We want a sealed, oil-filled distribution transformer for small utilities and factories that take 10 kV into an unmanned fenced compound and need 400 V. 630 kVA, three-phase, 50 Hz, Dyn11, to IEC 60076, 500 a year. Nobody will look after it, so the oil must never meet outside air or need changing. A visitor should be able to read oil level and the highest temperature reached, and draw a sample. Air is -25 to 40 °C, no fans or pumps, oil at most 60 K above the air. Total loss at full load up to 9.5 kW, impedance 5 to 6.5%. It has to pass 28 kV for a minute and 75 kV impulse, and survive a dead short on the 400 V side for 2 s. Earth faults on the 10 kV side reach 1 kA for 2 s.

Network voltage varies, so one person must be able to set the ratio to any of five values 2.5% apart, from outside, supply off, and padlock it. Room is 1,600 long, 1,150 wide and 1,650 high, terminals included, and 2,100 kg filled. It's lifted by a two-leg sling, legs 30° from upright. It drops over four M12 studs at 1,000 x 536 mm that stand 90 mm out of a flat slab. Bushings must be the standard ones crews carry: EN 50180, 250 A with M12 terminals, and EN 50386, 1,250 A with DIN 43675 flags. Earth connection M12. Bare terminals are fine behind the fence.

We're a transformer works: sheet metal, welding, winding. No moulds or press tools for big pieces; suppliers can make small dies for things we need 2,000 of a year. There's one crane bay, so everything live should go in, and come out for repair, in one lift.

The designer's answer:

**What the brief asks in numbers**

- Currents: 630 kVA gives 909 A at 400 V and 36.4 A at 10 kV, or 21 A in each delta winding.
- Fault: I design for 16.5 kA, which is 909 A / 0.055.
- Oil: a mean of -25 to 95 °C. At 0.075% per kelvin, 427 litres change by 9%, or 38 litres.
- Lift: 2,100 kg on two legs at 30° is 11.9 kN a lug.

**Design decisions**

1. **The cooling fins also take up the oil's expansion.** A conservator lets air in. A gas cushion held to a 30 kPa rise needs 38 / (1 - 100/130) = 165 litres. Even in a tank grown to the full length and width allowed, that is 180 mm more height, and only 158 is left. So the tank is full, and its hollow fins breathe 19 litres in and 19 out. Spread over 50 side fins, that is a mean change of 1.9 mm in a 6 mm hollow.

2. **25 m² of wall.** Plain walls of this height would give 2.9 m², or 2.9 kW/m². The 25 fins on each side, 241 deep and 828 high, give 20 m². Ten shallow ones at each end and the flats between bring it to 25 m², or 340 W/m². Pitch is 47, which leaves 38 of air between fins. Side walls are S235, 1.5 thick; the 84-deep end fins manage with DC01, 1.2 thick. Rods of 8 mm tie the fin tips.

3. **A narrow trough under the fins.** The lower frame is 278 wide, the coils nearly 400. A box of full width would hold 25 litres more oil beside the frame, so the bottom is folded from 4 mm S235, 300 wide at the floor and 502 at the lips.

4. **A three-limb core at 1.68 T.** The LV winding has 23 turns, so 231 V / 23 = 10.04 V a turn. Stepped limbs of grain-oriented steel have 269 cm² net: 10.04 / (4.44 x 50 x 0.0269) = 1.68 T. Lapped mitres close the joints. Beside the yokes' 14 mm stud holes the flux rises to 1.85 T, which I accept over a short length.

5. **Aluminium windings, the inner one of foil.** Copper of equal resistance would weigh twice as much, some 200 kg more, to save room that we have. The LV foil is 510 x 1, at 1.78 A/mm². Being one sheet over the full height, it lets current settle opposite the outer winding, which keeps axial fault forces low. Its loss is 3 x 909² x 1.22 mΩ = 3.0 kW. The HV winding is 4.5 x 3.15 strip, 995 turns at the middle tap, and loses about 3.7 kW. Between the two lie 13 mm of duct, barrier and duct, which insulate, cool and set the impedance.

6. **One rack changes all three phases.** Links under a hatch would mean opening the tank; three rotary switches would mean three shaft seals. One shaft with two O-rings turns a pinion of module 2 and 21 teeth. A 60° step moves the rack 21 x π/3 = 22 mm, the pitch of the contact studs. Three bridges each join two neighbouring studs. Outside, the knob must be lifted 8 mm before it turns, and a padlock passes through pointer and disc only on a tap.

7. **The active part hangs from the cover.** Bolted to the tank floor, it would need a second lift. Four slotted hangers join the cover to the upper clamps. Below, four rubber pads take weight and two coned pins stop the feet from shifting. The slots let each cover be set to its tank's measured depth, so that it lands on its stop bars with the pads squeezed. The lugs are 12 thick. At 11.9 kN the 480 mm² beside the hole see 25 MPa. The foot, which the slanting pull also bends, sees 10,300 / 1,176 + 5,950 x 61 / 19,200 = 28 MPa.

8. **Heavy current through the cover.** A closed ring of iron round one 909 A stem would heat up, so all four LV stems pass through one stainless insert. Inside, forty copper foils in a slack bow join each stem to its aluminium bar, so that cover movement does not load the porcelain.

9. **A cover joint that sets its own squeeze.** The cover gasket goes from 8 to 6 mm, where square bars stop it; 44 M8 bolts hold it. The HV porcelain is held by claws hooked on a ring, and arcing horns with a 125 mm gap lead a flashover away from it.

10. **Relief and reading.** A spring-loaded disc on a 28 mm throat opens at 30 kPa (616 mm² x 0.03 = 18.5 N). A float gauge and a dial thermometer with a maximum hand need no supply. A cone-seated plug under a cap gives samples.

11. **Eight copper bonds earth the cover.** A phase that touches the cover drives 16.5 kA to the earth bar for up to 2 s. At an LV stem the current starts in the stainless insert: spread over half a hole's edge, π x 28 x 6 = 528 mm², it warms that steel by about 350 K, which is far from melting it but too hot for the nitrile gasket on it; a thicker edge there has to be worked out. One strap of 20 x 2, with 22 mm² at its hole, would start to melt in about 0.15 s and could leave the cover live. So four straps of 40 x 3 on each long side bridge the gasket, on faces kept free of paint. If the nearest two took it all, each would have (40 - 9) x 3 = 93 mm² for 8,250 A, or 89 A/mm², and warm by about 120 K. From there the rim spreads the current: 12 flats between the fins have 12 x 38 x 1.5 = 684 mm² and warm by about 65 K. The M12 terminal is a brass boss 50 across, brazed on. The 4 mm plate round it has 628 mm² and warms by about 70 K, the 320 mm² under the lug by about 110 K; in stainless steel that face would warm by nearly 1,000 K. The lug lies straight on the brass, under both washers. The neutral has its own lead from its flag to the earth bar, and the terminal another. Both are of 150 mm² copper, which warms by about 170 K; the crew fits them on site, as the installation sheet asks.

**Making, at 500 a year**

- Fin walls: folded from strip and seam-welded, so one fin section serves a whole wall.
- Trough, clamps, skids: laser and brake, constant section, no tools of their own.
- Rims and stop bars: sawn from stock sections.
- Fittings: turned from bar or thick tube, with an undercut behind each shouldered thread.
- Core: strips sheared in two lengths, which gives the laps.
- Coils: wound on their own paper tubes, with pressboard strips as oil ducts.
- Pressboard: steel-rule dies. Switch pieces: mostly routed phenolic board.
- LV flags (forged) and LV inner insulators (pressed): 2,000 a year each, which pays for small dies.
- Bought: thermometer, float, weld studs, spring pins, O-rings, fasteners.

**Assembly**

1. Weld, leak-test and paint tank and cover.
2. Stack lower yoke and limbs; clamp them on the feet.
3. Lower the three coils on and wedge them; lace in the top yoke; fit clamps and tie rods.
4. Try the tap switch on the bench, then fit it and the bushings to the cover.
5. Join cover and active part, connect, dry, draw up the tie rods, set the hangers.
6. Lower everything in one lift; bolt down.
7. Fill under vacuum in a chamber that evacuates the outside too, as the fins can't bear it from one side; close at 35 °C, draw off 6 litres so that the fins start flat.

**Check against the brief**

- Size: met, 1,430 x 1,006 x 1,492 of 1,600 x 1,150 x 1,650, over rods, rating-plate screws and HV stems.
- Mass: met at a design mass of 1,775 kg. Summed piece estimates come nearer 1,890 kg, still inside 2,100; weigh the first one.
- Loss: about 8.5 kW estimated; to be tested.
- Impedance: about 5.9% estimated; to be tested.
- Dyn11: met by the winding hands and delta leads as specified; to be confirmed by test.
- Oil rise of 60 K: to be tested in a heat run.
- 28 kV and 75 kV: to be tested.
- Short circuit: the foil carries 32 A/mm² and warms by about 31 K in 2 s; forces on coils and bars are to be tested.
- Earth fault of 1 kA: even one of the cover's copper bonds alone, with 93 mm² at its hole, warms by only about 1 K; met there, the whole path to be tested.
- Earth fault of 16.5 kA from the 400 V side to the cover: the stainless insert warms by about 350 K and would lose its gasket, the copper lead to the earth bar by about 170 K, and the rest of the path by about 120 K at most; the insert and the bolted, brazed and welded joints are to be tested.
- Five lockable settings 2.5% apart: met, 25 turns in 995.
- Sealed, with level, maximum temperature and sampling: met by layout with warm oil; tightness to be tested. Below about 13 °C the fins' suction beats the 4.4 kPa of oil head from mid-fin down to the drain, and a sample would let air in: a warning there isn't in the model yet.
- Bushings, flags, M12 earth: met; HV hole 74, M12 stem; LV hole 56, M30 x 2 stem, flag palm 60 wide with two 14 mm holes; M12 boss.
- Studs: met, 16 mm holes at 1,000 x 536 in brackets whose top is 57 above the slab, which leaves 33 of stud.
- Sling and single lift: met for the lugs at 28 MPa against 235 yield; cover, welds and hangers to be proof-loaded.

**Weak spots**

- The side fins' folds work at an estimated 170 to 230 MPa against 235 yield. That holds only if the closing procedure is followed, and it must be repeated after every opening. At worst 2% is left, and fatigue from load cycles isn't worked out: both must be settled before release, or the fin section changed.
- At 30 kPa a side fin's flank would see 0.03 x 241² / (2 x 1.5²) = 387 MPa, so a fault leaves the fins with a lasting set. This stays open: the valve must open lower or the strip be thicker, unless the buyer, still to be asked, takes a new tank after such a fault.
- Hanger setting costs a depth measurement on every tank.

design.py (build123d, millimetres) builds the pieces and their assembly, and ends with product, the parts list, where each made piece names the folder of its shop programs. Part 1 of 5:

FILE: design.py
"""Sealed oil-filled distribution transformer, 630 kVA, 10/0.4 kV, Dyn11, in a corrugated tank."""

from collections import namedtuple
from itertools import pairwise
from math import acos, atan2, cos, degrees, hypot, pi, radians, sin, tan

from build123d import *


# Outlines are lists of corners (u, v), or (u, v, radius) if rounded; those of round pieces are (r, z).
# A fold is one face of a bent sheet, which lies to its left. Gaskets are drawn as cut, before they are squeezed.
# Rings are (outside, bore, thickness), spanner flats (across, from, to), springs (outside, wire, fitted length).
# The LV side is the front, -y; phase U lies at +x.
SIDES = (-1, 1)
CORNERS = ((1, 1), (-1, 1), (-1, -1), (1, -1))
Thread = namedtuple("Thread", "d start end pitch")  # along z, from its tip or mouth

# ---- Standard parts, by thread size
FLATS = {5: 8, 6: 10, 8: 13, 10: 16, 12: 18, 16: 24, 30: 46}
HEAD_H = {5: 3.5, 6: 4, 8: 5.3, 10: 6.4, 12: 7.5}  # ISO 4017
NUT_H = {6: 5.2, 8: 6.8, 10: 8.4, 12: 10.8, 16: 14.8, 30: 25.6}  # ISO 4032
THIN_NUT_H = {6: 3, 12: 6}  # ISO 4035
WASHERS = {5: (10, 5.3, 1), 6: (12, 6.4, 1.6), 8: (16, 8.4, 1.6), 10: (20, 10.5, 2), 12: (24, 13, 2.5), 16: (30, 17, 3)}  # ISO 7089
WASHER_T = {d: ring[2] for d, ring in WASHERS.items()}
CONICAL_WASHER = (23, 10.5, 2.5)  # DIN 6796, pressed flat
LARGE_WASHER = (30, 10.5, 2.5)  # ISO 7093
SPRING_WASHERS = {  # DIN 127 B, pressed flat and drawn without their slit
    5: (9.2, 5.1, 1.2), 6: (11.8, 6.1, 1.6), 8: (14.8, 8.1, 2), 10: (18.1, 10.2, 2.2), 12: (21.1, 12.2, 2.5), 16: (27.4, 16.2, 3.5), 30: (48.2, 30.5, 6),
}
LOCK_T = {d: ring[2] for d, ring in SPRING_WASHERS.items()}
E_CLIP, E_CLIP_MOUTH, E_GROOVE_W = (20, 10, 1.2), 8.6, 1.25  # DIN 6799
SPRING_PINS = {4: (0.8, 0.75, 0.48), 6: (1.2, 1.3, 0.72)}  # ISO 8752: wall, taper, slot
CLEAR = {3: 3.4, 5: 5.5, 6: 6.6, 8: 9, 10: 11, 12: 13.5, 16: 17.5, 30: 31}
FINE_PITCH, CAP_PITCH = 2, 1.5  # of the fittings' threads, and of their screw caps
PITCH = {3: 0.5, 5: 0.8, 6: 1, 8: 1.25, 10: 1.5, 12: 1.75}
UNDERCUT_W, UNDERCUT_DEPTH, INNER_UNDERCUT = 5, 0.75, 0.5  # behind a thread: width, depth outside in pitches, depth in a bore
TAP_ROOM, DRILL_POINT = 3, 0.3  # a blind hole is drilled so many pitches beyond its thread; its point, in diameters
PAN_HEAD_D, PAN_HEAD_H, PAN_RECESS = 5.6, 2.4, (3, 0.7, 1.4)  # ISO 7045 M3

# ---- What the plates and the turned fittings share
EDGE_BREAK, SPIGOT_PLAY, GASKET_LAND = 0.5, 0.5, 1  # a land behind the thread's undercut centres its gasket
THIN_SEAL_GAP, FOOT_SEAL_GAP = 1.6, 3.2  # gaskets of 2 and 4 mm, as squeezed

# ---- Undercarriage
SKID_X, SKID_W, SKID_H, SKID_L, SKID_T, SKID_R = 350, 146, 53, 760, 5, 5
SKID_FOLD = [(SKID_W / 2, 0), (SKID_W / 2, SKID_H), (-SKID_W / 2, SKID_H), (-SKID_W / 2, 0)]
SADDLE_XS, SADDLE_Y, SADDLE_TOP, SADDLE_T = (-404, -296, 296, 404), 190, 150, 8  # outer pair
BRACKET_X, BRACKET_Y, BRACKET_L, BRACKET_LEG, BRACKET_T = 455, 242, 146, 52, 4  # rear pair
BRACKET_FOLD = [(0, BRACKET_LEG), (0, 0), (BRACKET_LEG, 0)]
ANCHOR_X, ANCHOR_Y, ANCHOR_D = 500, 268, 16

# ---- Tank
TANK_X, TANK_Y = 623, 251  # to the inside of the fin walls
TROUGH_Y, TROUGH_Z, TROUGH_T, TROUGH_R, END_T = 150, 66, 4, 5, 4
SHOULDER_Z, LIP_Z, LIP_TOP, END_LAND = 160, 174, 215, 8
TROUGH_HALF = [(TROUGH_Y, 0), (TROUGH_Y, SHOULDER_Z - TROUGH_Z), (TANK_Y, LIP_Z - TROUGH_Z), (TANK_Y, LIP_TOP - TROUGH_Z)]
TROUGH_FOLD = [(-y, z) for y, z in TROUGH_HALF[::-1]] + TROUGH_HALF
FLOOR_Z = TROUGH_Z + TROUGH_T
END_LIP_W, END_LIP_T, END_LIP_L = 30, 3, 2 * (TANK_Y - TROUGH_T)  # an angle inside each end of the trough
WALL_Z, WALL_H, WALL_RIM = 197, 834, 3
FIN_PITCH, FIN_W, FIN_NOSE_R, FIN_END_R = 47, 9, 3.5, 3
# Depths are from the inside of the wall. The deep fins are of thicker strip, and lie flat with the oil at 35 C, the middle of its range:
# from -25 to 95 C they breathe 19 litres in and 19 out, 12 kPa each way, and stay elastic
SIDE_FINS, SIDE_FIN_DEPTH, SIDE_WALL_T = 25, 241, 1.5
END_FINS, END_FIN_DEPTH, END_WALL_T = 10, 84, 1.2
FIN_ROD_D, FIN_ROD_OVER, FIN_ROD_IN = 8, 7, 5  # a rod ties the fins' noses at each end of the wall
FIN_ROD_ZS = (WALL_Z + FIN_ROD_IN, WALL_Z + WALL_H - FIN_ROD_IN)
SIDE_ROD_Y, END_ROD_X = (at + FIN_ROD_D / 2 for at in (TANK_Y + SIDE_FIN_DEPTH, TANK_X + END_FIN_DEPTH))
CORNER_LEG = 28
CORNER_FOLD = [(-CORNER_LEG, 0), (0, 0), (0, -CORNER_LEG)]
COVER_Z, COVER_L, COVER_W, COVER_T, COVER_R = 1094, 1324, 584, 6, 3  # COVER_Z is the top face
UNDER_COVER = COVER_Z - COVER_T
RIM_H, RIM_W, RIM_T = 63, 40, 5
COPE_R = 6  # the corner that the cutter leaves under the flange
STOP_BAR = 6  # square bar that limits the gasket's squeeze
RIM_Z = UNDER_COVER - STOP_BAR
MOUTH_X, MOUTH_Y = TANK_X - RIM_T, TANK_Y - RIM_T
COVER_GASKET_W, COVER_GASKET_T = 30, 8
BOLT_X, BOLT_Y, SIDE_BOLTS, END_BOLT_YS = 642, 273, 16, (-190, -108, -25, 25, 108, 190)
SIDE_BOLT_XS = [BOLT_X * (2 * k / (SIDE_BOLTS - 1) - 1) for k in range(SIDE_BOLTS)]
COVER_BOLTS = [(x, s * BOLT_Y) for s in SIDES for x in SIDE_BOLT_XS] + [(s * BOLT_X, y) for s in SIDES for y in END_BOLT_YS]
SIDE_RIM_HOLES = [(x, BOLT_Y - MOUTH_Y) for x in SIDE_BOLT_XS[1:-1]]
END_RIM_HOLES = [(y, BOLT_X - MOUTH_X) for y in (-BOLT_Y, *END_BOLT_YS, BOLT_Y)]
BOND_XS, BOND_W, BOND_T, BOND_TAIL, BOND_REACH = SIDE_BOLT_XS[3:-1:3], 40, 3, 10, 23  # four straps a side earth the cover and raise their bolts; any two carry 16.5 kA for 2 s
BOND_GRIP = COVER_T + STOP_BAR + RIM_T
BOND_FOLD = [(-BOND_TAIL, 0), (BOND_REACH, 0), (BOND_REACH, -BOND_GRIP), (-BOND_TAIL, -BOND_GRIP)]
EYE_Z, EYE_W, EYE_T, EYE_BEND_R, EYE_DROOP = 1046, 54, 6, 8, 33
EYE_FORK, EYE_NECK, EYE_L, EYE_HOLE, EYE_HOLE_AT, EYE_CORNER = 24, 10, 57, 30, 30, 16
EYE_FOLD = [(-EYE_FORK, 0), (EYE_NECK, 0), (EYE_NECK + EYE_L * cos(radians(EYE_DROOP)), -EYE_L * sin(radians(EYE_DROOP)))]
PLATE_X, PLATE_Z, PLATE_L, PLATE_H, PLATE_T, PLATE_SCREWS = -20, 966, 146, 85, 1, (135, 74)
HOLDER_L, HOLDER_H, HOLDER_T = 150, 108, 3
HOLDER_Y, HOLDER_Z = -SIDE_ROD_Y - FIN_ROD_D / 2, 974
PLATE_HOLES = [(x * PLATE_SCREWS[0] / 2, PLATE_Z - HOLDER_Z + y * PLATE_SCREWS[1] / 2) for x, y in CORNERS]
LOCATOR_X, LOCATOR_D, LOCATOR_H, LOCATOR_BEVEL, LOCATOR_CONE_Z, LOCATOR_TIP = 505, 30, 52, 3, 22, 6  # coned pins that place the core's feet
EARTH_BOSS, EARTH_Z, EARTH_BOLT_L = (50, 12, 20), 110, 25  # M12 earth terminal on the right end; the lug lies straight on its brass, under both washers

# ---- Drain and sampling valve; z runs outward from the trough's end
DRAIN_Y, DRAIN_Z, DRAIN_SPIGOT, DRAIN_NECK, DRAIN_PORT = -45, 108, 30, 44, 16
DRAIN_HEX, DRAIN_HEX_Z, DRAIN_HEX_BLANK, DRAIN_HEX_BEVEL, DRAIN_FACE, DRAIN_NOSE = 46, 8, 54, 3, 24, 42
DRAIN_SEAT_Z, DRAIN_SEAT_BEVEL, DRAIN_GASKET = 10, 2, (43, 35, 2)
DRAIN_THREAD = Thread(36, DRAIN_NOSE, DRAIN_FACE + GASKET_LAND + UNDERCUT_W, FINE_PITCH)
PLUG_THREAD, PLUG_THREAD_BEVEL = Thread(24, DRAIN_NOSE, 22, FINE_PITCH), 2
PLUG_D, PLUG_CONE, PLUG_TOP, PLUG_BORE, PLUG_BORE_Z, PLUG_PORT, PLUG_PORT_Z = DRAIN_PORT + 2 * DRAIN_SEAT_BEVEL, 3, 49, 10, 13, 6, 17
PLUG_FLATS = (17, DRAIN_NOSE, PLUG_TOP)
DRAIN_CAP_D, DRAIN_CAP_TOP, DRAIN_CAP_BEVEL, CAP_WELL, CAP_STEP_Z, CAP_WELL_Z = 42, 54, 2, 30, 45, 51
DRAIN_CAP_THREAD = Thread(DRAIN_THREAD.d, DRAIN_FACE + THIN_SEAL_GAP, CAP_STEP_Z - UNDERCUT_W, FINE_PITCH)
DRAIN_CAP_FLATS = (36, 47, DRAIN_CAP_TOP)
PLUG_TURNS, SAMPLE_TURNS = 11, 2  # until it is out; to draw a sample
CAP_TURNS = 18

# ---- Cover fittings; z from the cover's top
LUG_X, LUG_W, LUG_H, LUG_T, LUG_CORNER, LUG_HOLE, LUG_HOLE_Z = 524, 98, 113, 12, 30, 58, 61
FITTING_Y = -205
TAB_X, TAB_W, TAB_H, TAB_T, TAB_HOLE, TAB_HOLE_AT = 371, 39, 53, 4, 13, (-5, 38)  # takes an M12 lug

THERMO_X, THERMO_TURN, POCKET_D, POCKET_H, POCKET_BEVEL = -578, -25, 42, 34, 1
WELL_D, WELL_L, WELL_BORE, WELL_BORE_L, POCKET_FLOOR = 18, 70, 10, 63, 13
POCKET_THREAD = Thread(27, POCKET_H, POCKET_FLOOR + UNDERCUT_W, FINE_PITCH)
THERMO_THREAD, BULB_D, BULB_L, THERMO_NECK_H = Thread(POCKET_THREAD.d, -14, 0, FINE_PITCH), 8, 94, 46  # z from the pocket's top
THERMO_HEXES = ((36, 0, 9), (22, 9, 19), (14, 33, 45))
DIAL_Z, DIAL_D, DIAL_T, DIAL_AT = 100, 106, 1, 6  # DIAL_AT and the like: forward of the stem
CASE_D, CASE_AT, CASE_R, BEZEL_D, BEZEL_AT, BEZEL_FRONT, BEZEL_R = 112, -18, 5, 118, 9, 20, 4
GLASS_AT, GLASS_T, ARBOR_D = 16, 2, 3
DIAL_SWEEP, DIAL_TICKS, TICK_R, LONG_TICK, SHORT_TICK, TICK_DEPTH = 270, 61, 47, (9, 1), (4, 0.5), 0.3
POINTER = [(-26, -2.5), (0, -2), (45, -0.4), (45, 0.4), (0, 2), (-26, 2.5)]
POINTER_T, POINTER_HUB, POINTER_AT, DRAG_AT, POINTER_ANGLE, DRAG_ANGLE, DRAG_KNOB_H = 0.8, 10, 9, 13, 187, 157, 4

# Relief valve on the filler neck, opening at 30 kPa
FILLER_X, FILLER_H, FILLER_SPIGOT, FILLER_BORE, FILLER_FLOOR, FILLER_GASKET = -460, 60, 50, 44, 42, (58, 47, 2)
FILLER_D, FILLER_FLARE_Z, FILLER_HEAD_D, FILLER_HEAD_Z, FILLER_BLEND, FILLER_LIP = 55, 35, 67, 42, 6, 2
FILLER_THREAD = Thread(48, FILLER_H, FILLER_FLOOR + UNDERCUT_W, FINE_PITCH)
RELIEF_Z, RELIEF_FLANGE_D, RELIEF_FLANGE_Z, RELIEF_FLANGE_TOP, RELIEF_TOP = 45, 58, FILLER_H + THIN_SEAL_GAP, 64.5, 86
RELIEF_THREAD = Thread(FILLER_THREAD.d, RELIEF_Z, RELIEF_FLANGE_Z - GASKET_LAND - UNDERCUT_W, FINE_PITCH)
RELIEF_TOP_THREAD = Thread(45, RELIEF_TOP, 78.5, CAP_PITCH)
RELIEF_CHAMBER, RELIEF_SEAT_Z, RELIEF_THROAT, RELIEF_HUB_Z, RELIEF_GUIDE = 37, 62, 28, 55, 8.3
RELIEF_HEX, RELIEF_HEX_BLANK, RELIEF_HEX_TOP = 46, 52, 75.5  # the cap is only a hood: with it off, a spanner or socket takes the valve out whole
RELIEF_VENTS, RELIEF_VENT_D, RELIEF_VENT_Z = 6, 7, 70
RELIEF_PORTS, RELIEF_PORT_D, RELIEF_PORT_R = 6, 7, 10  # round the hub that guides the disc
RELIEF_SEAL, SEAT_SINK = (30, 20, 2), 0.2  # 40 Shore A; it laps the throat by only 1, so that the spring can bed it in
RELIEF_LIFT, RELIEF_SPRING = 5, (20, 1.5, 19)
RELIEF_SPRING_Z = RELIEF_Z - RELIEF_SPRING[2]  # it stands under the body, on a nut on the disc's stem
DISC_D, DISC_STEM_D, DISC_PILOT_Z, DISC_FACE_Z, DISC_TOP, DISC_SPIGOT_D = 32, 8, 60, RELIEF_SEAT_Z + RELIEF_SEAL[2] - SEAT_SINK, 67, 16
SPRING_NUT_D, SPRING_NUT_THREAD, DISC_THREAD = 22, Thread(6, 31, 22, PITCH[6]), Thread(6, 20, 29, PITCH[6])
SKIRT_D, SKIRT_BORE, SKIRT_Z, SKIRT_TOP, SCREW_CAP_T, RELIEF_CAP_D, RELIEF_CAP_R = 59, 54, 66, 76.5, 3, 57, 4
RELIEF_CAP_THREAD = Thread(RELIEF_TOP_THREAD.d, SKIRT_TOP, 83, CAP_PITCH)

# Float level gauge
GAUGE_X, GAUGE_D, SOCKET_H, SOCKET_SPIGOT, GAUGE_GASKET = 584, 53, 16, 46, (52, 38, 2)
SOCKET_THREAD = Thread(39, SOCKET_H, UNDERCUT_W - COVER_T, FINE_PITCH)
GAUGE_Z, GAUGE_FLANGE_Z, GAUGE_CONE_Z, GAUGE_TOP, GAUGE_TOP_D = -3, SOCKET_H + THIN_SEAL_GAP, 38, 49, 44
GAUGE_THREAD = Thread(SOCKET_THREAD.d, GAUGE_Z, GAUGE_FLANGE_Z - GASKET_LAND - UNDERCUT_W, FINE_PITCH)
WAIST_D, WAIST_Z, WAIST_TOP, WAIST_BEVEL = 50, 26, 30, 1  # the foot of the union nut, which lands on the body's shoulder
GAUGE_CHAMBER, GAUGE_FLOOR, GAUGE_GUIDE, GAUGE_PORT_D, GAUGE_PORT_R = 24, 24, 4.4, 4, 9.5
GAUGE_FLATS, UNION_FLATS = (WAIST_D, GAUGE_FLANGE_Z - GASKET_LAND, WAIST_Z), (WAIST_D, WAIST_TOP, GAUGE_TOP)
# The sight glass lies free between a rubber seal and a pad; the nut squeezes the seal by 0.7
DOME_SEAL, DOME_SEAL_Z, DOME_SEAL_GAP, DOME_PAD, GAUGE_SPIGOT, GAUGE_SPIGOT_TOP = (42, 34, 4), 36, 3.3, (43, 38, 1), 33, 38
DOME_D, DOME_Z, DOME_CONE_Z, DOME_TOP, DOME_TOP_D, DOME_T, DOME_R = 36, DOME_SEAL_Z + DOME_SEAL_GAP, 50, 91, 30, 2.5, 4
DOME_FLANGE_D, DOME_FLANGE_TOP, DOME_FLANGE_R = 42, DOME_Z + 4, 1
UNION_THREAD, UNION_NUT_THREAD = Thread(45, DOME_SEAL_Z, 28.5, CAP_PITCH), Thread(45, WAIST_Z, DOME_SEAL_Z, CAP_PITCH)
UNION_BORE, UNION_BORE_Z, UNION_LIP_Z = UNION_THREAD.d - CAP_PITCH, 39, DOME_FLANGE_TOP + DOME_PAD[2]
MARKER_D, MARKER_Z, MARKER_TOP, MARKER_RIM, MARKER_WAIST, MARKER_BEVEL = 21, 56, DOME_TOP - DOME_T, 6, 10, 2
# The float rides up inside the body with 11 out of the oil: it starts to sink while the tank is still full, and is down before anything live is bared
FLOAT_D, FLOAT_H, FLOAT_R, FLOAT_TOP, FLOAT_DROP, FLOAT_WELL, FLOAT_WELL_TOP = 28, 40, 5, 15, MARKER_Z - GAUGE_FLOOR, 31, 16
FLOAT_ROD_D, FLOAT_ROD_Z, FLOAT_ROD_L = 4, -6, 78

# ---- HV bushings, EN 50180, 250 A: hole 74, four M10 studs on 123, stem M12; z from the cover's top
HV_PITCH, HV_Y, HV_HOLE, HV_STUD_R, HV_STUD_L = 275, 196, 74, 61.5, 55
STUD_FLASH_D, STUD_FLASH_H = 14, 4  # the collar that a stud's weld leaves
HV_XS = (-HV_PITCH, 0, HV_PITCH)
HV_STUD_ANGLES = (135, 225, 315, 45)  # the first carries the lower horn
HV_SHOULDER_Z, PAD_T, KEY_PLAY = 285, 2, 3  # a collar bears on the porcelain through a pad, and is keyed in it by two flats
HV_GASKET, HV_BORE = (102, 68.5, 4), 36  # porcelain strays by 3% as fired; what goes over or into it leaves 4% or more
HV_GUIDE, HV_GUIDE_Z, GUIDE_PORTS, GUIDE_PORT_D, GUIDE_PORT_R = (44, 12.2, 3), -43, 4, 5, 14  # it centres the stem and lets oil in
GUIDE_SEAT_R, GUIDE_SEAT_Z = HV_GUIDE[0] / 2 + 1.5, HV_GUIDE_Z + HV_GUIDE[2]
HV_TAIL_D, HV_TAIL_Z, HV_FLANGE_H, HV_BODY_D, HV_NECK_D, HV_TOP, HV_TOP_BORE = 70, -45, 20, 78, 43, 326, 14  # the tail lies in the oil
HV_SHEDS = [  # each from the root of its underside, round its rim, to where it blends into the body
    (HV_BODY_D / 2, 82, 4), (77, 78, 3), (79, 87, 4), (50, 104, 30), (40.5, 116, 8),
    (40.5, 176, 4), (77, 172, 3), (79, 181, 4), (48, 199, 30), (37, 211, 8),
    (37, 266, 4), (75, 262, 3), (76, 271, 4), (29, 294, 22), (HV_NECK_D / 2, 314, 10),
]
STEM_PLAY, STEM_BEVEL, THICK_SEAL_SINK = 0.5, 1.5, 0.8  # squeezed by this at each face, an 8 mm seal grips the stem and fills four fifths of its seat
CAP_PAD_T = 1  # the cap then lands on a pad on the porcelain
HV_STEM_D, HV_STEM_Z, HV_STEM_L, GUIDE_STRAY = 12, -97, 495, 10  # the lower thread lets the guide and its nuts lie so much higher or lower
HV_SEAL, HV_SEAL_Z = (24, 11.5, 8), HV_TOP - THICK_SEAL_SINK
HV_CAP_D, HV_CAP_Z, HV_CAP_KNEE, HV_CAP_R, HV_CAP_TOP, HV_CAP_TOP_D = 52, 316, 329, 14, 341, 26
HV_CAP_BORE, HV_CAP_CEILING, HV_CAP_BEVEL, HV_SEAL_SEAT, HV_SEAL_TOP = 46, HV_TOP + CAP_PAD_T, 2.5, 29, HV_SEAL_Z + HV_SEAL[2] - THICK_SEAL_SINK
HV_CAP_PAD = (39, HV_SEAL_SEAT, CAP_PAD_T)
HV_COLLAR, HV_COLLAR_FLATS, HV_KEY_H = (32, 12.1, 14), (22, 5, 14), 9  # brazed on the stem
HV_COLLAR_Z, HV_PAD = HV_SHOULDER_Z - PAD_T - HV_COLLAR[2], (22, 12.5, PAD_T)
CLAMP_RING, RING_Z, RING_STEP_D, RING_RIM_TOP = (144, 106.5, 10), 26, 138, 31
RING_TOP = RING_Z + CLAMP_RING[2]
# A claw bears on the porcelain with its nose, hooks over the ring's rim and hangs clear of the cover:
# half a turn of the nuts past snug squeezes the gasket by a fifth, however thick the flange is
CLAW_W, CLAW_NOSE, CLAW_CHEEK, CLAW_HOOK, CLAW_THROAT, CLAW_BACK = 17, -19, -8, 8, 11, 15  # outward from the stud
CLAW_SOLE, CLAW_HOOK_Z, CLAW_TOP = 12, RING_RIM_TOP + 0.2, 35.5
CLAW = [
    (CLAW_NOSE, HV_FLANGE_H, 0.5), (CLAW_CHEEK, HV_FLANGE_H, 1), (CLAW_CHEEK, CLAW_SOLE, 1), (CLAW_HOOK, CLAW_SOLE, 1), (CLAW_BACK, RING_Z, 4), (CLAW_BACK, CLAW_TOP, 2),
    (CLAW_HOOK, CLAW_TOP, 0.5), (CLAW_HOOK, CLAW_HOOK_Z, 0.5), (CLAW_THROAT, CLAW_HOOK_Z, 0.5), (CLAW_THROAT, RING_Z, 0.5), (CLAW_NOSE, RING_Z, 0.5),
]
HORN_D, HORN_ANGLE, HORN_R, HORN_KNEE_R, HORN_BEND_R, UPPER_HORN_Z, HORN_DROP = 6, 112, 100, 83, 9, 332, 52
HORN_ROOT_R, HORN_SOCKET = 17, 6.1  # the upper horn is brazed into the back of the cap
HORN_PATH = [(HORN_ROOT_R, 0), (HORN_KNEE_R, 0), (HORN_R, -HORN_DROP)]
LOWER_HORN_Z, LOWER_HORN_L, HORN_THREAD_L, HORN_BEVEL, HORN_FOOT_W, HORN_FOOT_T, HORN_FOOT_OVER = 28, 126, 20, 1, 20, 3, 14
HORN_AT = Vector(HORN_R, 0).rotate(Axis.Z, HORN_ANGLE)
HORN_STUD = Vector(HV_STUD_R, 0).rotate(Axis.Z, HV_STUD_ANGLES[0])
HORN_ARM = HORN_AT - HORN_STUD

# ---- LV bushings, EN 50386, 1250 A: hole 56, stem M30 x 2; z from the cover's top
LV_PITCH, LV_Y, LV_HOLE = 157, -193, 56
LV_XS = [LV_PITCH * (k - 1.5) for k in range(4)]  # w, v, u, neutral
LV_INSERT = (580, 104, 20)  # length, width, corner radius
LV_GASKET = (94, 52, 4)
LV_BORE, LV_TAIL_D, LV_TAIL_Z, LV_FOOT_D, LV_TOP, LV_SEAL_SEAT, LV_SEAT_Z = 33, 53, -14, 90, 66, 47, 63
LV_SHED = [(LV_FOOT_D / 2, 19, 3), (41.5, 22, 3), (32.5, 48, 2), (44, 48, 2), (46.5, 54, 3), (35, 62, 6), (32, LV_TOP, 2)]  # from the foot to the top
LV_STEM_D, LV_STEM_Z, LV_STEM_L = 30, -90, 334
LV_SEAL, LV_SEAL_Z, LV_CAP_PAD = (41, 29, 8), LV_SEAT_Z - THICK_SEAL_SINK, (60, LV_SEAL_SEAT, CAP_PAD_T)
LV_CAP_D, LV_CAP_Z, LV_CAP_KNEE, LV_CAP_TOP, LV_CAP_TOP_D, LV_SEAL_TOP = 66, LV_TOP + CAP_PAD_T, 69.5, 76, 56, LV_SEAL_Z + LV_SEAL[2] - THICK_SEAL_SINK
LV_SPACER_D, LV_SPACER_BEVEL, LV_NUT_Z = 57, 1, 102
LV_CUSHION = (84, 57, 2)
LV_INNER_Z, LV_INNER_TOP, LV_INNER_FOOT_D, LV_INNER_KNEE, LV_INNER_FLOOR, LV_KEY_H = -38, -COVER_T - LV_CUSHION[2], 72, -24, -18, 6  # the inner insulator
LV_COLLAR, LV_COLLAR_FLATS, LV_PAD = (56, 30.1, 13), (44, 7, 13), (44, 30.5, PAD_T)  # brazed on the stem
LV_COLLAR_Z = LV_INNER_Z + LV_KEY_H - PAD_T - LV_COLLAR[2]
# Flag, DIN 43675: palm 60 wide, two holes 14 staggered by 26; z from its underside
FLAG_Z, FLAG_BODY_W, FLAG_BODY_H, FLAG_NOSE, FLAG_NOSE_R, FLAG_EDGE_R = 182, 41, 62, 41, 9, 2.5
PALM_W, PALM_TOP, PALM_Y, PALM_T, PALM_HOLE, PALM_HOLE_Z, PALM_STAGGER = 60, 136, 18, 10, 14, 103, 26
PALM_FOOT, PALM_STOCK, FORGING_DRAFT = 65, 2.5, 3  # the palm is milled on both sides, in front down to its foot
FLAG_HEEL = [(21.5, 0), (41, 68)]  # the cone in which the palm grows out of the barrel
FLAG_GAP, FLAG_GAP_Y, FLAG_GAP_R, FLAG_SLIT, PINCH_Y, PINCH_ZS, PINCH_BOLT_L = 18, -20, 2, 2, -28, (15, 47), 45
PALM_HOLES = [(side * PALM_STAGGER / 2, PALM_HOLE_Z + side * PALM_STAGGER / 2) for side in SIDES]

# ---- Core: three limbs, lapped mitres, 269 cm2 net at 1.68 T
LIMB_PITCH, WINDOW_H = 380, 560
LIMB_XS = (-LIMB_PITCH, 0, LIMB_PITCH)
PACKETS = ((170, 47), (160, 64), (150, 72), (120, 85), (80, 92))  # strip width, half the stack
CORE_W, CORE_Y = PACKETS[0][0], PACKETS[-1][1]
CORE_LAP, BOOK_T = 5, 8  # the joints change sides every two sheets, and are drawn in books of thirty
BOOK_YS = range(-CORE_Y, CORE_Y, BOOK_T)
FOOT_W, FOOT_L, FOOT_T, FOOT_HOLE, FOOT_TONGUE, FOOT_BOLT_L, LINER_T = 80, 276, 12, 34, 64, 20, 3
FOOT_Z = FLOOR_Z + 5  # the feet stay clear of the floor, so that the cover always lands on its stop bars
LOWER_YOKE_Z = FOOT_Z + FOOT_T + LINER_T + CORE_W / 2
LIMB_L = WINDOW_H + CORE_W
CORE_Z, UPPER_YOKE_Z = LOWER_YOKE_Z + LIMB_L / 2, LOWER_YOKE_Z + LIMB_L

# ---- Clamping frame
CLAMP_L, CLAMP_H, CLAMP_W, CLAMP_T, CLAMP_R = 1175, 140, 44, 5, 5
CLAMP_FOLD = [(CLAMP_W, CLAMP_H), (0, CLAMP_H), (0, 0), (CLAMP_W, 0)]
CLAMP_Y, FLANGE_HOLE_Y, FLANGE_FLAT_Y = CORE_Y + LINER_T, 122, 108  # cleats and supports begin clear of the bend
FRAME_Z, FRAME_TOP = FOOT_Z + FOOT_T, UPPER_YOKE_Z + CORE_W / 2 + LINER_T
LEDGE_Z = FRAME_TOP - CLAMP_H + CLAMP_T  # on the lower flange of the upper clamps
FLOOR_PAD, FLOOR_PAD_X = (60, 32, 20), SADDLE_XS[2]  # squeezed by 3, four of them bear the active part
FLOOR_PAD_Z = (FLOOR_Z + FRAME_Z - FLOOR_PAD[2]) / 2
LINER_L, LINER_H = 1030, 96
CROSS_ROD_X, CROSS_ROD_L, CROSS_SPACER = 490, 260, (25, 17, 2 * CORE_Y)  # sawn to the stack, it keeps the rod from bowing the clamps
YOKE_STUD_X, YOKE_STUD_L, YOKE_HOLE, YOKE_STUD_HOLE = LIMB_PITCH / 2, 240, 14, 18  # M10 at 12 Nm, through the yokes' stacking holes
STUD_COLLAR = (32, 13.2, 4)  # collars and sleeve insulate a stud from the sheets and from both clamps
STUD_SLEEVE = (13, 10.1, 2 * (CLAMP_Y + CLAMP_T) + STUD_COLLAR[2])
WEB_HOLES = [(side * x, d) for x, d in ((CROSS_ROD_X, CLEAR[16]), (YOKE_STUD_X, YOKE_STUD_HOLE)) for side in SIDES]
CLAMP_GAP, TAKE_UP = FRAME_TOP - FRAME_Z - 2 * CLAMP_H, 3  # the sleeves are short, so that the tie rods still press the coils once these are dried
TIE_XS, TIE_ROD_L, TIE_SLEEVE = [LIMB_PITCH * (k - 1.5) for k in range(4)], 690, (18, 12.1, CLAMP_GAP - TAKE_UP)
GUSSET_T, GUSSET_OFF, GUSSET_W, GUSSET_H, GUSSET_TOE, GUSSET_SNIPE = 6, 150, 34, 70, 6, 8  # one over each end block, where the HV winding bears
GUSSET = [(GUSSET_SNIPE, 0), (GUSSET_W, 0), (GUSSET_W, -GUSSET_TOE), (GUSSET_TOE, -GUSSET_H), (0, -GUSSET_H), (0, -GUSSET_SNIPE)]
GUSSET_XS = [x + side * GUSSET_OFF for x in LIMB_XS for side in SIDES]
# The hangers lie flat on the clamps' webs, over shims picked to suit the stack. Once the coils are dried and the tie rods drawn up,
# the cover is set in their slots to the tank's measured depth, so that the floor pads keep their squeeze
HANGER_X, HANGER_W, HANGER_T, HANGER_Z, HANGER_BOLT_ZS, HANGER_BOLT_L, SHIM_H, SHIM_T = 550, 50, 10, 890, (920, 965), 40, 75, 2
HANGER_TRAVEL, HANGER_SLOT_DROP = 12, 3  # the cover can stand 3 lower or 9 higher
HANGER_Y = CLAMP_Y - SHIM_T - HANGER_T
LUG_RIB = (15, 460, 35)  # under each lifting lug, let into its two hangers
STRAP_X, STRAP_Y, STRAP_W, STRAP_T, STRAP_R, STRAP_L = 210, 78, 30, 0.5, 1, 58  # the core's one earth, tucked between the top yoke's sheets
STRAP_Z = PACKETS[-2][0] / 2 - 40  # its tip, above the yoke's middle
STRAP_FOLD = [(0, UPPER_YOKE_Z + STRAP_Z - FRAME_TOP), (0, 0), (STRAP_L, 0)]

# ---- Coils: radii are about the four corner centres of the oval limb
OVAL_X, OVAL_Y = 35, 42
PACKING_D, SLAT_W, SLAT_T = 12, 60, 3.5  # a coil goes over its limb with 3 of play all round; rods and slats are then driven in to wedge it
PACKING_AT = (PACKETS[3][0] / 2 + PACKING_D / 2, PACKETS[2][1] + PACKING_D / 2)
COIL_H, EDGE_STRIP_H, HV_MARGIN = 530, 10, 16  # the papers of both windings run the coil's full height
FOIL_W, HV_H = COIL_H - 2 * EDGE_STRIP_H, COIL_H - 2 * HV_MARGIN
LV_TURNS, FOIL_T, LV_BUILDS = 23, 1, (15, 14)  # 10.04 V a turn; 12 and 11 turns with paper 0.2 take 14.4 and 13.2
# The HV strip is 4.65 x 3.3 over its enamel: a layer is 493 high, and five with paper 0.5 between them take 18.5
HV_STRIP, ENAMEL, LAYER_TURNS, MAIN_LAYERS, TAP_TURNS, HV_BUILDS = (4.5, 3.15), 0.15, 105, 9, 25, (19, 19)
HV_TURNS = MAIN_LAYERS * LAYER_TURNS + 4 * TAP_TURNS  # 995 of the 1045 carry current at the middle tap
COIL_Z, COIL_TOP = CORE_Z - COIL_H / 2, CORE_Z + COIL_H / 2
STRIP_W, STRIP_T, DUCT, CORNER_STRIPS, FLAT_STRIPS, STRIP_PITCH = 8, 5, 5.1, 4, 3, 24  # the strips of the four ducts stand in line
BARRIER_T, WRAP_T, CROSSOVER_W = 3, 1.1, 24
TUBE_R, LV_R = hypot(PACKING_AT[0] - OVAL_X, PACKING_AT[1] - OVAL_Y) + PACKING_D / 2, 56.5
LV_OUT = LV_R + sum(LV_BUILDS) + DUCT
BARRIER_R = LV_OUT + DUCT
HV_R = BARRIER_R + BARRIER_T + DUCT
HV_OUT = HV_R + sum(HV_BUILDS) + DUCT
RISER_W, RISER_T, RISER_R = 2 * OVAL_X, 8, 15  # the bars welded to both ends of the foil
LV_SWELL, HV_SWELL = RISER_T, 2 * RISER_T + STRIP_T - DUCT  # they and the pad on the outer one push the front of the coil out
# Radius, swell, and strips on the front flat, where the crossovers and the finish bar take the others' places
DUCTS = ((LV_R + LV_BUILDS[0], LV_SWELL, SIDES), (LV_OUT, LV_SWELL, ()), (BARRIER_R + BARRIER_T, HV_SWELL, (-1, 0, 1)), (HV_R + HV_BUILDS[0], HV_SWELL, SIDES))
# The end blocks lie along the clamps' flanges in line with the tie rods, each across both windings
BLOCK_W, BLOCK_L, BLOCK_H, BLOCK_X, BLOCK_PIN_X = 40, 128, COIL_Z - FRAME_Z - CLAMP_H, 108, 62
DOWEL_D, DOWEL_L, DOWEL_OUT = 6, 20, 4  # pins that place blocks and bar supports in the flanges
PHASE_BARRIER_W, PHASE_BARRIER_T, BARRIER_STRIP_Y = 2 * FLANGE_HOLE_Y - TIE_SLEEVE[0], 4, 28  # on two strips on the middle coil, 5 clear of the outer one

# ---- LV bars and links
BAR_W, BAR_T, STAR_BAR_Z, PHASE_BAR_Z = 60, 10, 897, 964
LINK_Y, LINK_W, LINK_T, LINK_BOLT_PITCH, LINK_TAIL = -150, 60, 8, 32, 22  # LINK_Y: rear face of links and start bars
LINK_FOIL, LINK_BOW, LINK_R = 0.2, 36, 10  # a link's foils are loose in the bow between its two solid ends
GUARD_L, GUARD_T, GUARD_TONGUE, GUARD_OVER = 600, 3, 80, 8  # it covers the front clamp's flange, and stands out over its edge behind each link
LINK_TOP = COVER_Z + LV_COLLAR_Z
PHASE_BAR_Y = LINK_Y - LINK_T
START_Y, FINISH_Y, START_KNEE, FINISH_KNEE = -OVAL_Y - LV_R, -OVAL_Y - LV_SWELL - LV_OUT, 36, 10
START_REACH, FINISH_REACH, BAR_R = LINK_Y - START_Y, PHASE_BAR_Y - BAR_T - FINISH_Y, 20
START_FOLD = [(0, 0), (0, COIL_H + START_KNEE), (START_REACH, COIL_H + START_KNEE), (START_REACH, STAR_BAR_Z + LINK_TAIL - COIL_Z)]
FINISH_FOLD = [(0, 0), (0, COIL_H + FINISH_KNEE), (FINISH_REACH, COIL_H + FINISH_KNEE - FINISH_REACH), (FINISH_REACH, PHASE_BAR_Z + LINK_TAIL - COIL_Z)]
WELD_LAND = 10  # a bar runs on past a welded lap by this
SUPPORT_T, SUPPORT_OFF, SUPPORT_TAIL, SUPPORT_R, SUPPORT_BOLT_L, BUSBAR_BOLT_L, SUPPORT_TAP_DEPTH = 20, 48, 15, 5, 30, 30, 21
SUPPORT_XS = [x + side * SUPPORT_OFF for x, side in zip(LV_XS, (-1, -1, 1))]  # beside the phases' links
GUARD_HOLES = [(x, CLAMP_Y - FLANGE_HOLE_Y) for x in SUPPORT_XS]
BAR_END, CRANK_FROM, CRANK_TO, CRANK_STEP = LIMB_PITCH + RISER_W / 2 + WELD_LAND, 150, 190, -BAR_T - RISER_T  # bar U steps forward to pass the neutral link
STAR_BAR_FOLD = [(BAR_END, 0), (-BAR_END, 0)]
PHASE_BAR_FOLDS = (
    [(LV_XS[0] + LINK_W / 2, 0), (-BAR_END, 0)],
    [(RISER_W / 2 - WELD_LAND, 0), (SUPPORT_XS[1] - SUPPORT_TAIL, 0)],  # bar V stops short on its riser, which keeps end and weld away from bar U
    [(BAR_END, CRANK_STEP), (CRANK_TO, CRANK_STEP), (CRANK_FROM, 0), (LV_XS[2] - LINK_W / 2, 0)],
)
LINK_BACK, LAP_XS, LAP_T, LAP_BOLT_L = LINK_Y - LV_Y, (-LINK_BOLT_PITCH / 2, LINK_BOLT_PITCH / 2), BAR_T + LINK_T, 35
NUT_PLATE = (55, 25, 10)  # behind each lap, where a spanner has no room
# A busbar is its fold and its holes (x, y, screw)
STAR_BAR = (STAR_BAR_FOLD, [*[(LV_XS[3] + bolt, 0, 10) for bolt in LAP_XS], *[(x, 0, 8) for x in SUPPORT_XS]])
PHASE_BARS = {
    phase: (fold, [*[(stem + bolt, 0, 10) for bolt in LAP_XS], (support, 0, 8)])
    for phase, fold, stem, support in zip("WVU", PHASE_BAR_FOLDS, LV_XS, SUPPORT_XS)
}
PHASE_LINK_FOLD, NEUTRAL_LINK_FOLD = (
    [(LINK_BACK, z - LINK_TOP - LINK_TAIL), (LINK_BACK, -LINK_BOW), (LINK_BACK + LINK_BOW, 0), (-LINK_W / 2, 0)] for z in (PHASE_BAR_Z, STAR_BAR_Z)
)
# A support stands between the front clamp's flanges, with its origin on the pin in its foot
SUPPORT_H, SUPPORT_BACK, SUPPORT_STEP = CLAMP_H - 2 * CLAMP_T, FLANGE_HOLE_Y - FLANGE_FLAT_Y, PHASE_BAR_Z - BAR_W / 2 - LEDGE_Z
STAR_SEAT_Y, PHASE_SEAT_Y = LINK_Y + BAR_T + FLANGE_HOLE_Y, PHASE_BAR_Y + FLANGE_HOLE_Y
SUPPORT = [(SUPPORT_BACK, 0), (SUPPORT_BACK, SUPPORT_H), (PHASE_SEAT_Y, SUPPORT_H), (PHASE_SEAT_Y, SUPPORT_STEP), (STAR_SEAT_Y, SUPPORT_STEP, SUPPORT_R), (STAR_SEAT_Y, 0)]
SUPPORT_HOLES = [
    Plane((0, 0, SUPPORT_H), z_dir=(0, 0, 1)),
    Plane((0, STAR_SEAT_Y, STAR_BAR_Z - LEDGE_Z), z_dir=(0, -1, 0)),
    Plane((0, PHASE_SEAT_Y, PHASE_BAR_Z - LEDGE_Z), z_dir=(0, -1, 0)),
]

# ---- Off-circuit tap switch: five positions, rack and pinion
DRIVE_X, TAP_POSITIONS, TAP_ANGLE, TAP_PITCH = 28, 5, 60, 22
MODULE, PINION_TEETH, PRESSURE_ANGLE, BACKLASH, RACK_GAPS = 2, 21, 20, 0.2, 19
PITCH_R = MODULE * PINION_TEETH / 2
TAP_SWING = TAP_ANGLE * (TAP_POSITIONS - 1) / 2
STOP_SWING, END_OVERRUN = TAP_SWING + 2, 6  # the stops lie just past the end taps, whose holes are drawn out so that the latch drops in at a stop too
RACK_TRAVEL = PITCH_R * radians(STOP_SWING)
TAP_XS = [TAP_PITCH * (k - TAP_POSITIONS / 2) for k in range(TAP_POSITIONS + 1)]
SWITCH_Z, RACK_L, RACK_W, RACK_H, SLIDE_PLAY = 1037, 1060, 28, 20, 0.2
RACK_WINDOW = (RACK_W + 0.3, RACK_H + 0.8)  # close across, where it sets the mesh; loose in height, where the cover bows
RACK_Y = PITCH_R - MODULE
PINION_W, PINION_HUB, PINION_HUB_H, PINION_PIN_Z, CROSS_PIN_D, CROSS_PIN_L = 16, 24, 22, 15, 4, 24
SWITCH_BAR_Y, SWITCH_BAR_L, SWITCH_BAR_H, SWITCH_BAR_T, BAR_SCREW_PITCH, BAR_SCREW_L = 54, 980, 50, 15, 36, 30
STUD_D, STUD_L, STUD_HOLE, STUD_HEAD_D, STUD_HEAD_T, STUD_LEAD_IN = 6, 31, 6.2, 14, 4, 1
BRIDGE_L, BRIDGE_W, BRIDGE_T, BRIDGE_LEAD_IN, BRIDGE_POCKET = 36, 12, 8, 1.5, 7
BRIDGE_Y = SWITCH_BAR_Y - STUD_HEAD_T - BRIDGE_T
CONTACT_SPRING, SPRING_SEAT_D = (8, 1, 14), 8.5
SPRING_SEAT_XS, SPRING_SEAT_DEPTH = [x + side * TAP_PITCH / 2 for x in LIMB_XS for side in SIDES], RACK_Y + RACK_W - BRIDGE_Y + CONTACT_SPRING[2]
CARRIER_OFF, CARRIER_T, CARRIER_TOP, CARRIER_BOLT_Z, CARRIER_BOLT_YS, CARRIER_TAP_DEPTH = 95, 12, 45, 34, (11, 33), 16
CARRIER_HOLE, CARRIER_BOLT_L = 7.5, 25  # oversize holes: the carriers are lined up on rack and pinion before their bolts are tightened
CARRIER_XS = [x + side * CARRIER_OFF for x in LIMB_XS for side in SIDES]  # one on each side of a phase's contacts
SWITCH_LUG_W, SWITCH_LUG_H, SWITCH_LUG_T, CORNER_RELIEF = 44, 28, 8, 5
WINDOW_CORNERS = [(RACK_Y + RACK_W / 2 + y * (RACK_W / 2 - 1), z * (RACK_H / 2 - 1)) for y, z in CORNERS]
STOP_PIN_D, STOP_PIN_L, STOP_PIN_Y = 6, 30, 36
STOP_PIN_X = CARRIER_OFF + CARRIER_T / 2 + RACK_TRAVEL + STOP_PIN_D / 2
# Drive through the cover; z from the cover's top
SHAFT_D, SHAFT_PLAY, O_RING, O_RING_ZS, O_GROOVE_W = 14, 0.06, (10, 2.5), (7, 14), 3.3
GLAND_D, GLAND_H, GLAND_SPIGOT, GLAND_MOUTH, GLAND_SCREW_R, GLAND_TAP_DEPTH = 40, 23, 25, 16, 15, 8
GLAND_Z = -43  # it bears the shaft right down to the pinion
GLAND_LEAD_IN, GLAND_BLEND = 3, 0.5  # both mouths are coned at 18 degrees and rounded for the greased O-rings, ISO 3601-2
INDEX_DISC, INDEX_R, INDEX_HOLE, DISC_SCREW_L = (116, 14.5, 2), 26, 11, 10
TAP_ANGLES = [k * TAP_ANGLE - TAP_SWING for k in range(TAP_POSITIONS)]
# The pointer stands at one to five strokes. A padlock goes through it and the disc, whose holes meet only on a tap
TAP_POINTER_ANGLE, TAP_POINTER_D, TAP_POINTER_T, INDEX_FLAT, PADLOCK_D, PADLOCK_R = 150, 63, 2, 35, 10, 39
TAP_POINTER = [(0, -9), (43, -9), (51, 0, 0.5), (43, 9), (0, 9)]
TAP_TICK, TAP_TICK_R, TAP_TICK_PITCH = (5, 0.8), 54, 2
INDEX_TOP = GLAND_H + INDEX_DISC[2]  # a clip on the disc keeps the shaft from sinking, its collar under the gland from rising
KNOB_Z, KNOB_PIN_Z, SHAFT_TOP, KNOB_LIFT, DRIVE_TAP_DEPTH = 33, 43, 72, 8, 13
LATCH_SPRING_Z = 48
LATCH_SPRING = (20, 1.2, SHAFT_TOP - LATCH_SPRING_Z)

JOURNAL, SHAFT_BOTTOM, SHAFT_PIN_ZS = SHAFT_D - SHAFT_PLAY, SWITCH_Z - COVER_Z - PINION_HUB_H, (KNOB_PIN_Z, SWITCH_Z - COVER_Z - PINION_PIN_Z)
SHAFT_COLLAR_D, SHAFT_COLLAR_Z, SHAFT_COLLAR_TOP, SHAFT_BEVEL = 20, SWITCH_Z - COVER_Z + PINION_W / 2, GLAND_Z - SLIDE_PLAY, 1
KNOB_D, KNOB_R, KNOB_SHOULDER, KNOB_TOP, KNOB_WELL, KNOB_SPRING_BORE = 64, 2, 66, 78, 34, 24
KNOB_THREAD = Thread(48, KNOB_TOP, 69, CAP_PITCH)
KNOB_FLUTES, FLUTE_D, FLUTE_R, FLUTE_TOP = 6, 14, 36, 52
KNOB_CAP_D, KNOB_CAP_R, KNOB_CAP_CEILING = 62, 7, KNOB_TOP + 1
KNOB_CAP_THREAD = Thread(KNOB_THREAD.d, KNOB_SHOULDER, 76, CAP_PITCH)
KNOB_RETAINER = (32, 6.4, 2)
TAP_POINTER_Z = KNOB_Z - TAP_POINTER_T
LATCH_D, LATCH_Z, LATCH_TIP_D, LATCH_TAPER, LATCH_THREAD = 10, 18, 6, 4.5, Thread(6, 44, KNOB_Z, PITCH[6])

# ---- HV leads and their cleats
LEAD_D, LEAD_HOLE, TAP_LEAD_Y, LINE_LEAD_X = 4.8, 8, 167, 120
HV_START_AT, HV_FINISH_AT = (12, OVAL_Y + HV_R + LEAD_D / 2), (-LINE_LEAD_X, 159)  # on the top turns of the first and the last layer
# The last layer is broken at half height. The studs take its taps from the two halves in turn, from the break outward
TAP_BREAK, TAP_FACE_Y, TAP_WINDOW = 26, OVAL_Y + HV_OUT, (8, 16)
TAPS_AT = [(x / 2, COIL_H / 2 + SIDES[k % 2] * (TAP_BREAK / 2 + k // 2 * TAP_TURNS * (HV_STRIP[0] + ENAMEL))) for k, x in enumerate(TAP_XS)]
CLEAT_L, CLEAT_T, CLEAT_CAP_W, CLEAT_BOLT_PITCH, CLEAT_SCREW_PITCH, CLEAT_SCREW_L = 264, 15, 12, 150, 176, 25
CLEAT_GROOVE_XS = [-LINE_LEAD_X, *TAP_XS, LINE_LEAD_X]
CLEAT_SCREW_XS, CLEAT_TAP_DEPTH = (-CLEAT_SCREW_PITCH / 2, CLEAT_SCREW_PITCH / 2), 15
CLEAT_Z = FRAME_TOP - CLAMP_T - CLEAT_T / 2
ARM_XS, ARM_W, ARM_L, ARM_Z, DELTA_Y = (-205, 155), 24, 126, CLEAT_Z - CLEAT_T / 2, 216
TIE_SLOT, TIE_SLOT_PITCH = (12, 6), 12
FINISH_OVER_Z, CLEAT_OVER_Z, RISE_OFF, TAP_LOOP, TAP_LOOP_H = 1008, 998, 55, 18, 60
TAP_CROOK = ((21, 29), (9, 26))  # from the stud; it leaves 20 of oil under the cover
TAPE_Y, TAPE_ZS = TAP_FACE_Y + WRAP_T + LEAD_D / 2, (CORE_Z - 40, COIL_TOP - 50)
TAP_RISE_LS = (237, 211, 98, 95, 214, 209)
TAP_LEAD_LS, START_LEAD_LS, FINISH_LEAD_LS, DELTA_LEAD_L = (230, 146), (288, 90, 160, 265), (191, 365, 181, 276), 170  # free lengths from hold to hold
LUG_ROOM = 1  # a ring terminal's thickness


# ======== Outlines of the round pieces: out along the bottom, up the outside, and down the bore


def lower_edge(d, z, bevel=EDGE_BREAK):
    return [(d / 2 - bevel, z), (d / 2, z + bevel)]


def upper_edge(d, z, bevel=EDGE_BREAK):
    return [(d / 2, z - bevel), (d / 2 - bevel, z)]


def step(d, z, next_d):
    return [(d / 2, z), (next_d / 2, z)]


def drill_point(d, z, way=-1):
    return [(d / 2, z), (0, z + way * DRILL_POINT * d)][::-way]


def outer_thread(thread, shoulder, land=0):
    """A thread with its chamfered tip, and the undercut between it and its shoulder."""
    way, depth = 1 if shoulder > thread.start else -1, UNDERCUT_DEPTH * thread.pitch
    root = thread.d - 2 * depth
    corners = [(root / 2, thread.start), (thread.d / 2, thread.start + way * depth), *step(thread.d, thread.end, root)]
    corners += [*step(root, shoulder - way * land, thread.d), (thread.d / 2, shoulder)] if land else [(root / 2, shoulder)]
    return corners[::way]


def inner_thread(thread, floor):
    """A thread in a bore, and the undercut between it and the floor."""
    corners = [(thread.d / 2, thread.start), *step(thread.d, thread.end, thread.d + 2 * INNER_UNDERCUT), (thread.d / 2 + INNER_UNDERCUT, floor)]
    return corners if floor < thread.start else corners[::-1]


LOCATING_PIN = [(0, 0), *lower_edge(LOCATOR_D, 0, LOCATOR_BEVEL), (LOCATOR_D / 2, LOCATOR_CONE_Z), *step(LOCATOR_TIP, LOCATOR_H, 0)]
DRAIN_BODY = [
    (DRAIN_PORT / 2, -END_T), *lower_edge(DRAIN_SPIGOT, -END_T), *step(DRAIN_SPIGOT, 0, DRAIN_NECK), (DRAIN_NECK / 2, DRAIN_HEX_Z),
    (DRAIN_HEX_BLANK / 2, DRAIN_HEX_Z + DRAIN_HEX_BEVEL), (DRAIN_HEX_BLANK / 2, DRAIN_FACE - DRAIN_HEX_BEVEL), (DRAIN_NECK / 2, DRAIN_FACE),
    *outer_thread(DRAIN_THREAD, DRAIN_FACE, GASKET_LAND), *inner_thread(PLUG_THREAD, DRAIN_SEAT_Z), (PLUG_D / 2, DRAIN_SEAT_Z), (DRAIN_PORT / 2, DRAIN_SEAT_Z - DRAIN_SEAT_BEVEL),
]
DRAIN_PLUG = [
    (0, DRAIN_SEAT_Z - PLUG_CONE), *lower_edge(PLUG_D, DRAIN_SEAT_Z - PLUG_CONE, PLUG_CONE),
    *lower_edge(PLUG_THREAD.d, PLUG_THREAD.end, PLUG_THREAD_BEVEL), *upper_edge(PLUG_THREAD.d, PLUG_THREAD.start, PLUG_THREAD_BEVEL),
    *upper_edge(PLUG_D, PLUG_TOP), (PLUG_BORE / 2, PLUG_TOP), *drill_point(PLUG_BORE, PLUG_BORE_Z),
]
DRAIN_CAP = [
    *lower_edge(DRAIN_CAP_D, DRAIN_CAP_THREAD.start), *upper_edge(DRAIN_CAP_D, DRAIN_CAP_TOP, DRAIN_CAP_BEVEL), (0, DRAIN_CAP_TOP),
    *step(0, CAP_WELL_Z, CAP_WELL), (CAP_WELL / 2, CAP_STEP_Z), *inner_thread(DRAIN_CAP_THREAD, CAP_STEP_Z),
]
POCKET = [
    (0, -WELL_L), *lower_edge(WELL_D, -WELL_L, POCKET_BEVEL), *step(WELL_D, 0, POCKET_D), *upper_edge(POCKET_D, POCKET_H, POCKET_BEVEL),
    *inner_thread(POCKET_THREAD, POCKET_FLOOR), (WELL_BORE / 2, POCKET_FLOOR), *drill_point(WELL_BORE, -WELL_BORE_L),
]
THERMO_STEM = [*step(0, -BULB_L, BULB_D), *step(BULB_D, THERMO_THREAD.start, THERMO_THREAD.d), *step(THERMO_THREAD.d, 0, BULB_D), *step(BULB_D, THERMO_NECK_H, 0)]
THERMO_CASE = [(0, CASE_AT), (CASE_D / 2, CASE_AT, CASE_R), *step(CASE_D, BEZEL_AT, BEZEL_D), (BEZEL_D / 2, BEZEL_FRONT, BEZEL_R), (DIAL_D / 2, BEZEL_FRONT), *step(DIAL_D, DIAL_AT, 0)]
FILLER_NECK = [
    (FILLER_BORE / 2, -COVER_T), *lower_edge(FILLER_SPIGOT, -COVER_T), *step(FILLER_SPIGOT, 0, FILLER_D), (FILLER_D / 2, FILLER_FLARE_Z),
    (FILLER_HEAD_D / 2, FILLER_HEAD_Z, FILLER_BLEND), (FILLER_HEAD_D / 2, FILLER_H, FILLER_LIP), *inner_thread(FILLER_THREAD, FILLER_FLOOR), (FILLER_BORE / 2, FILLER_FLOOR),
]
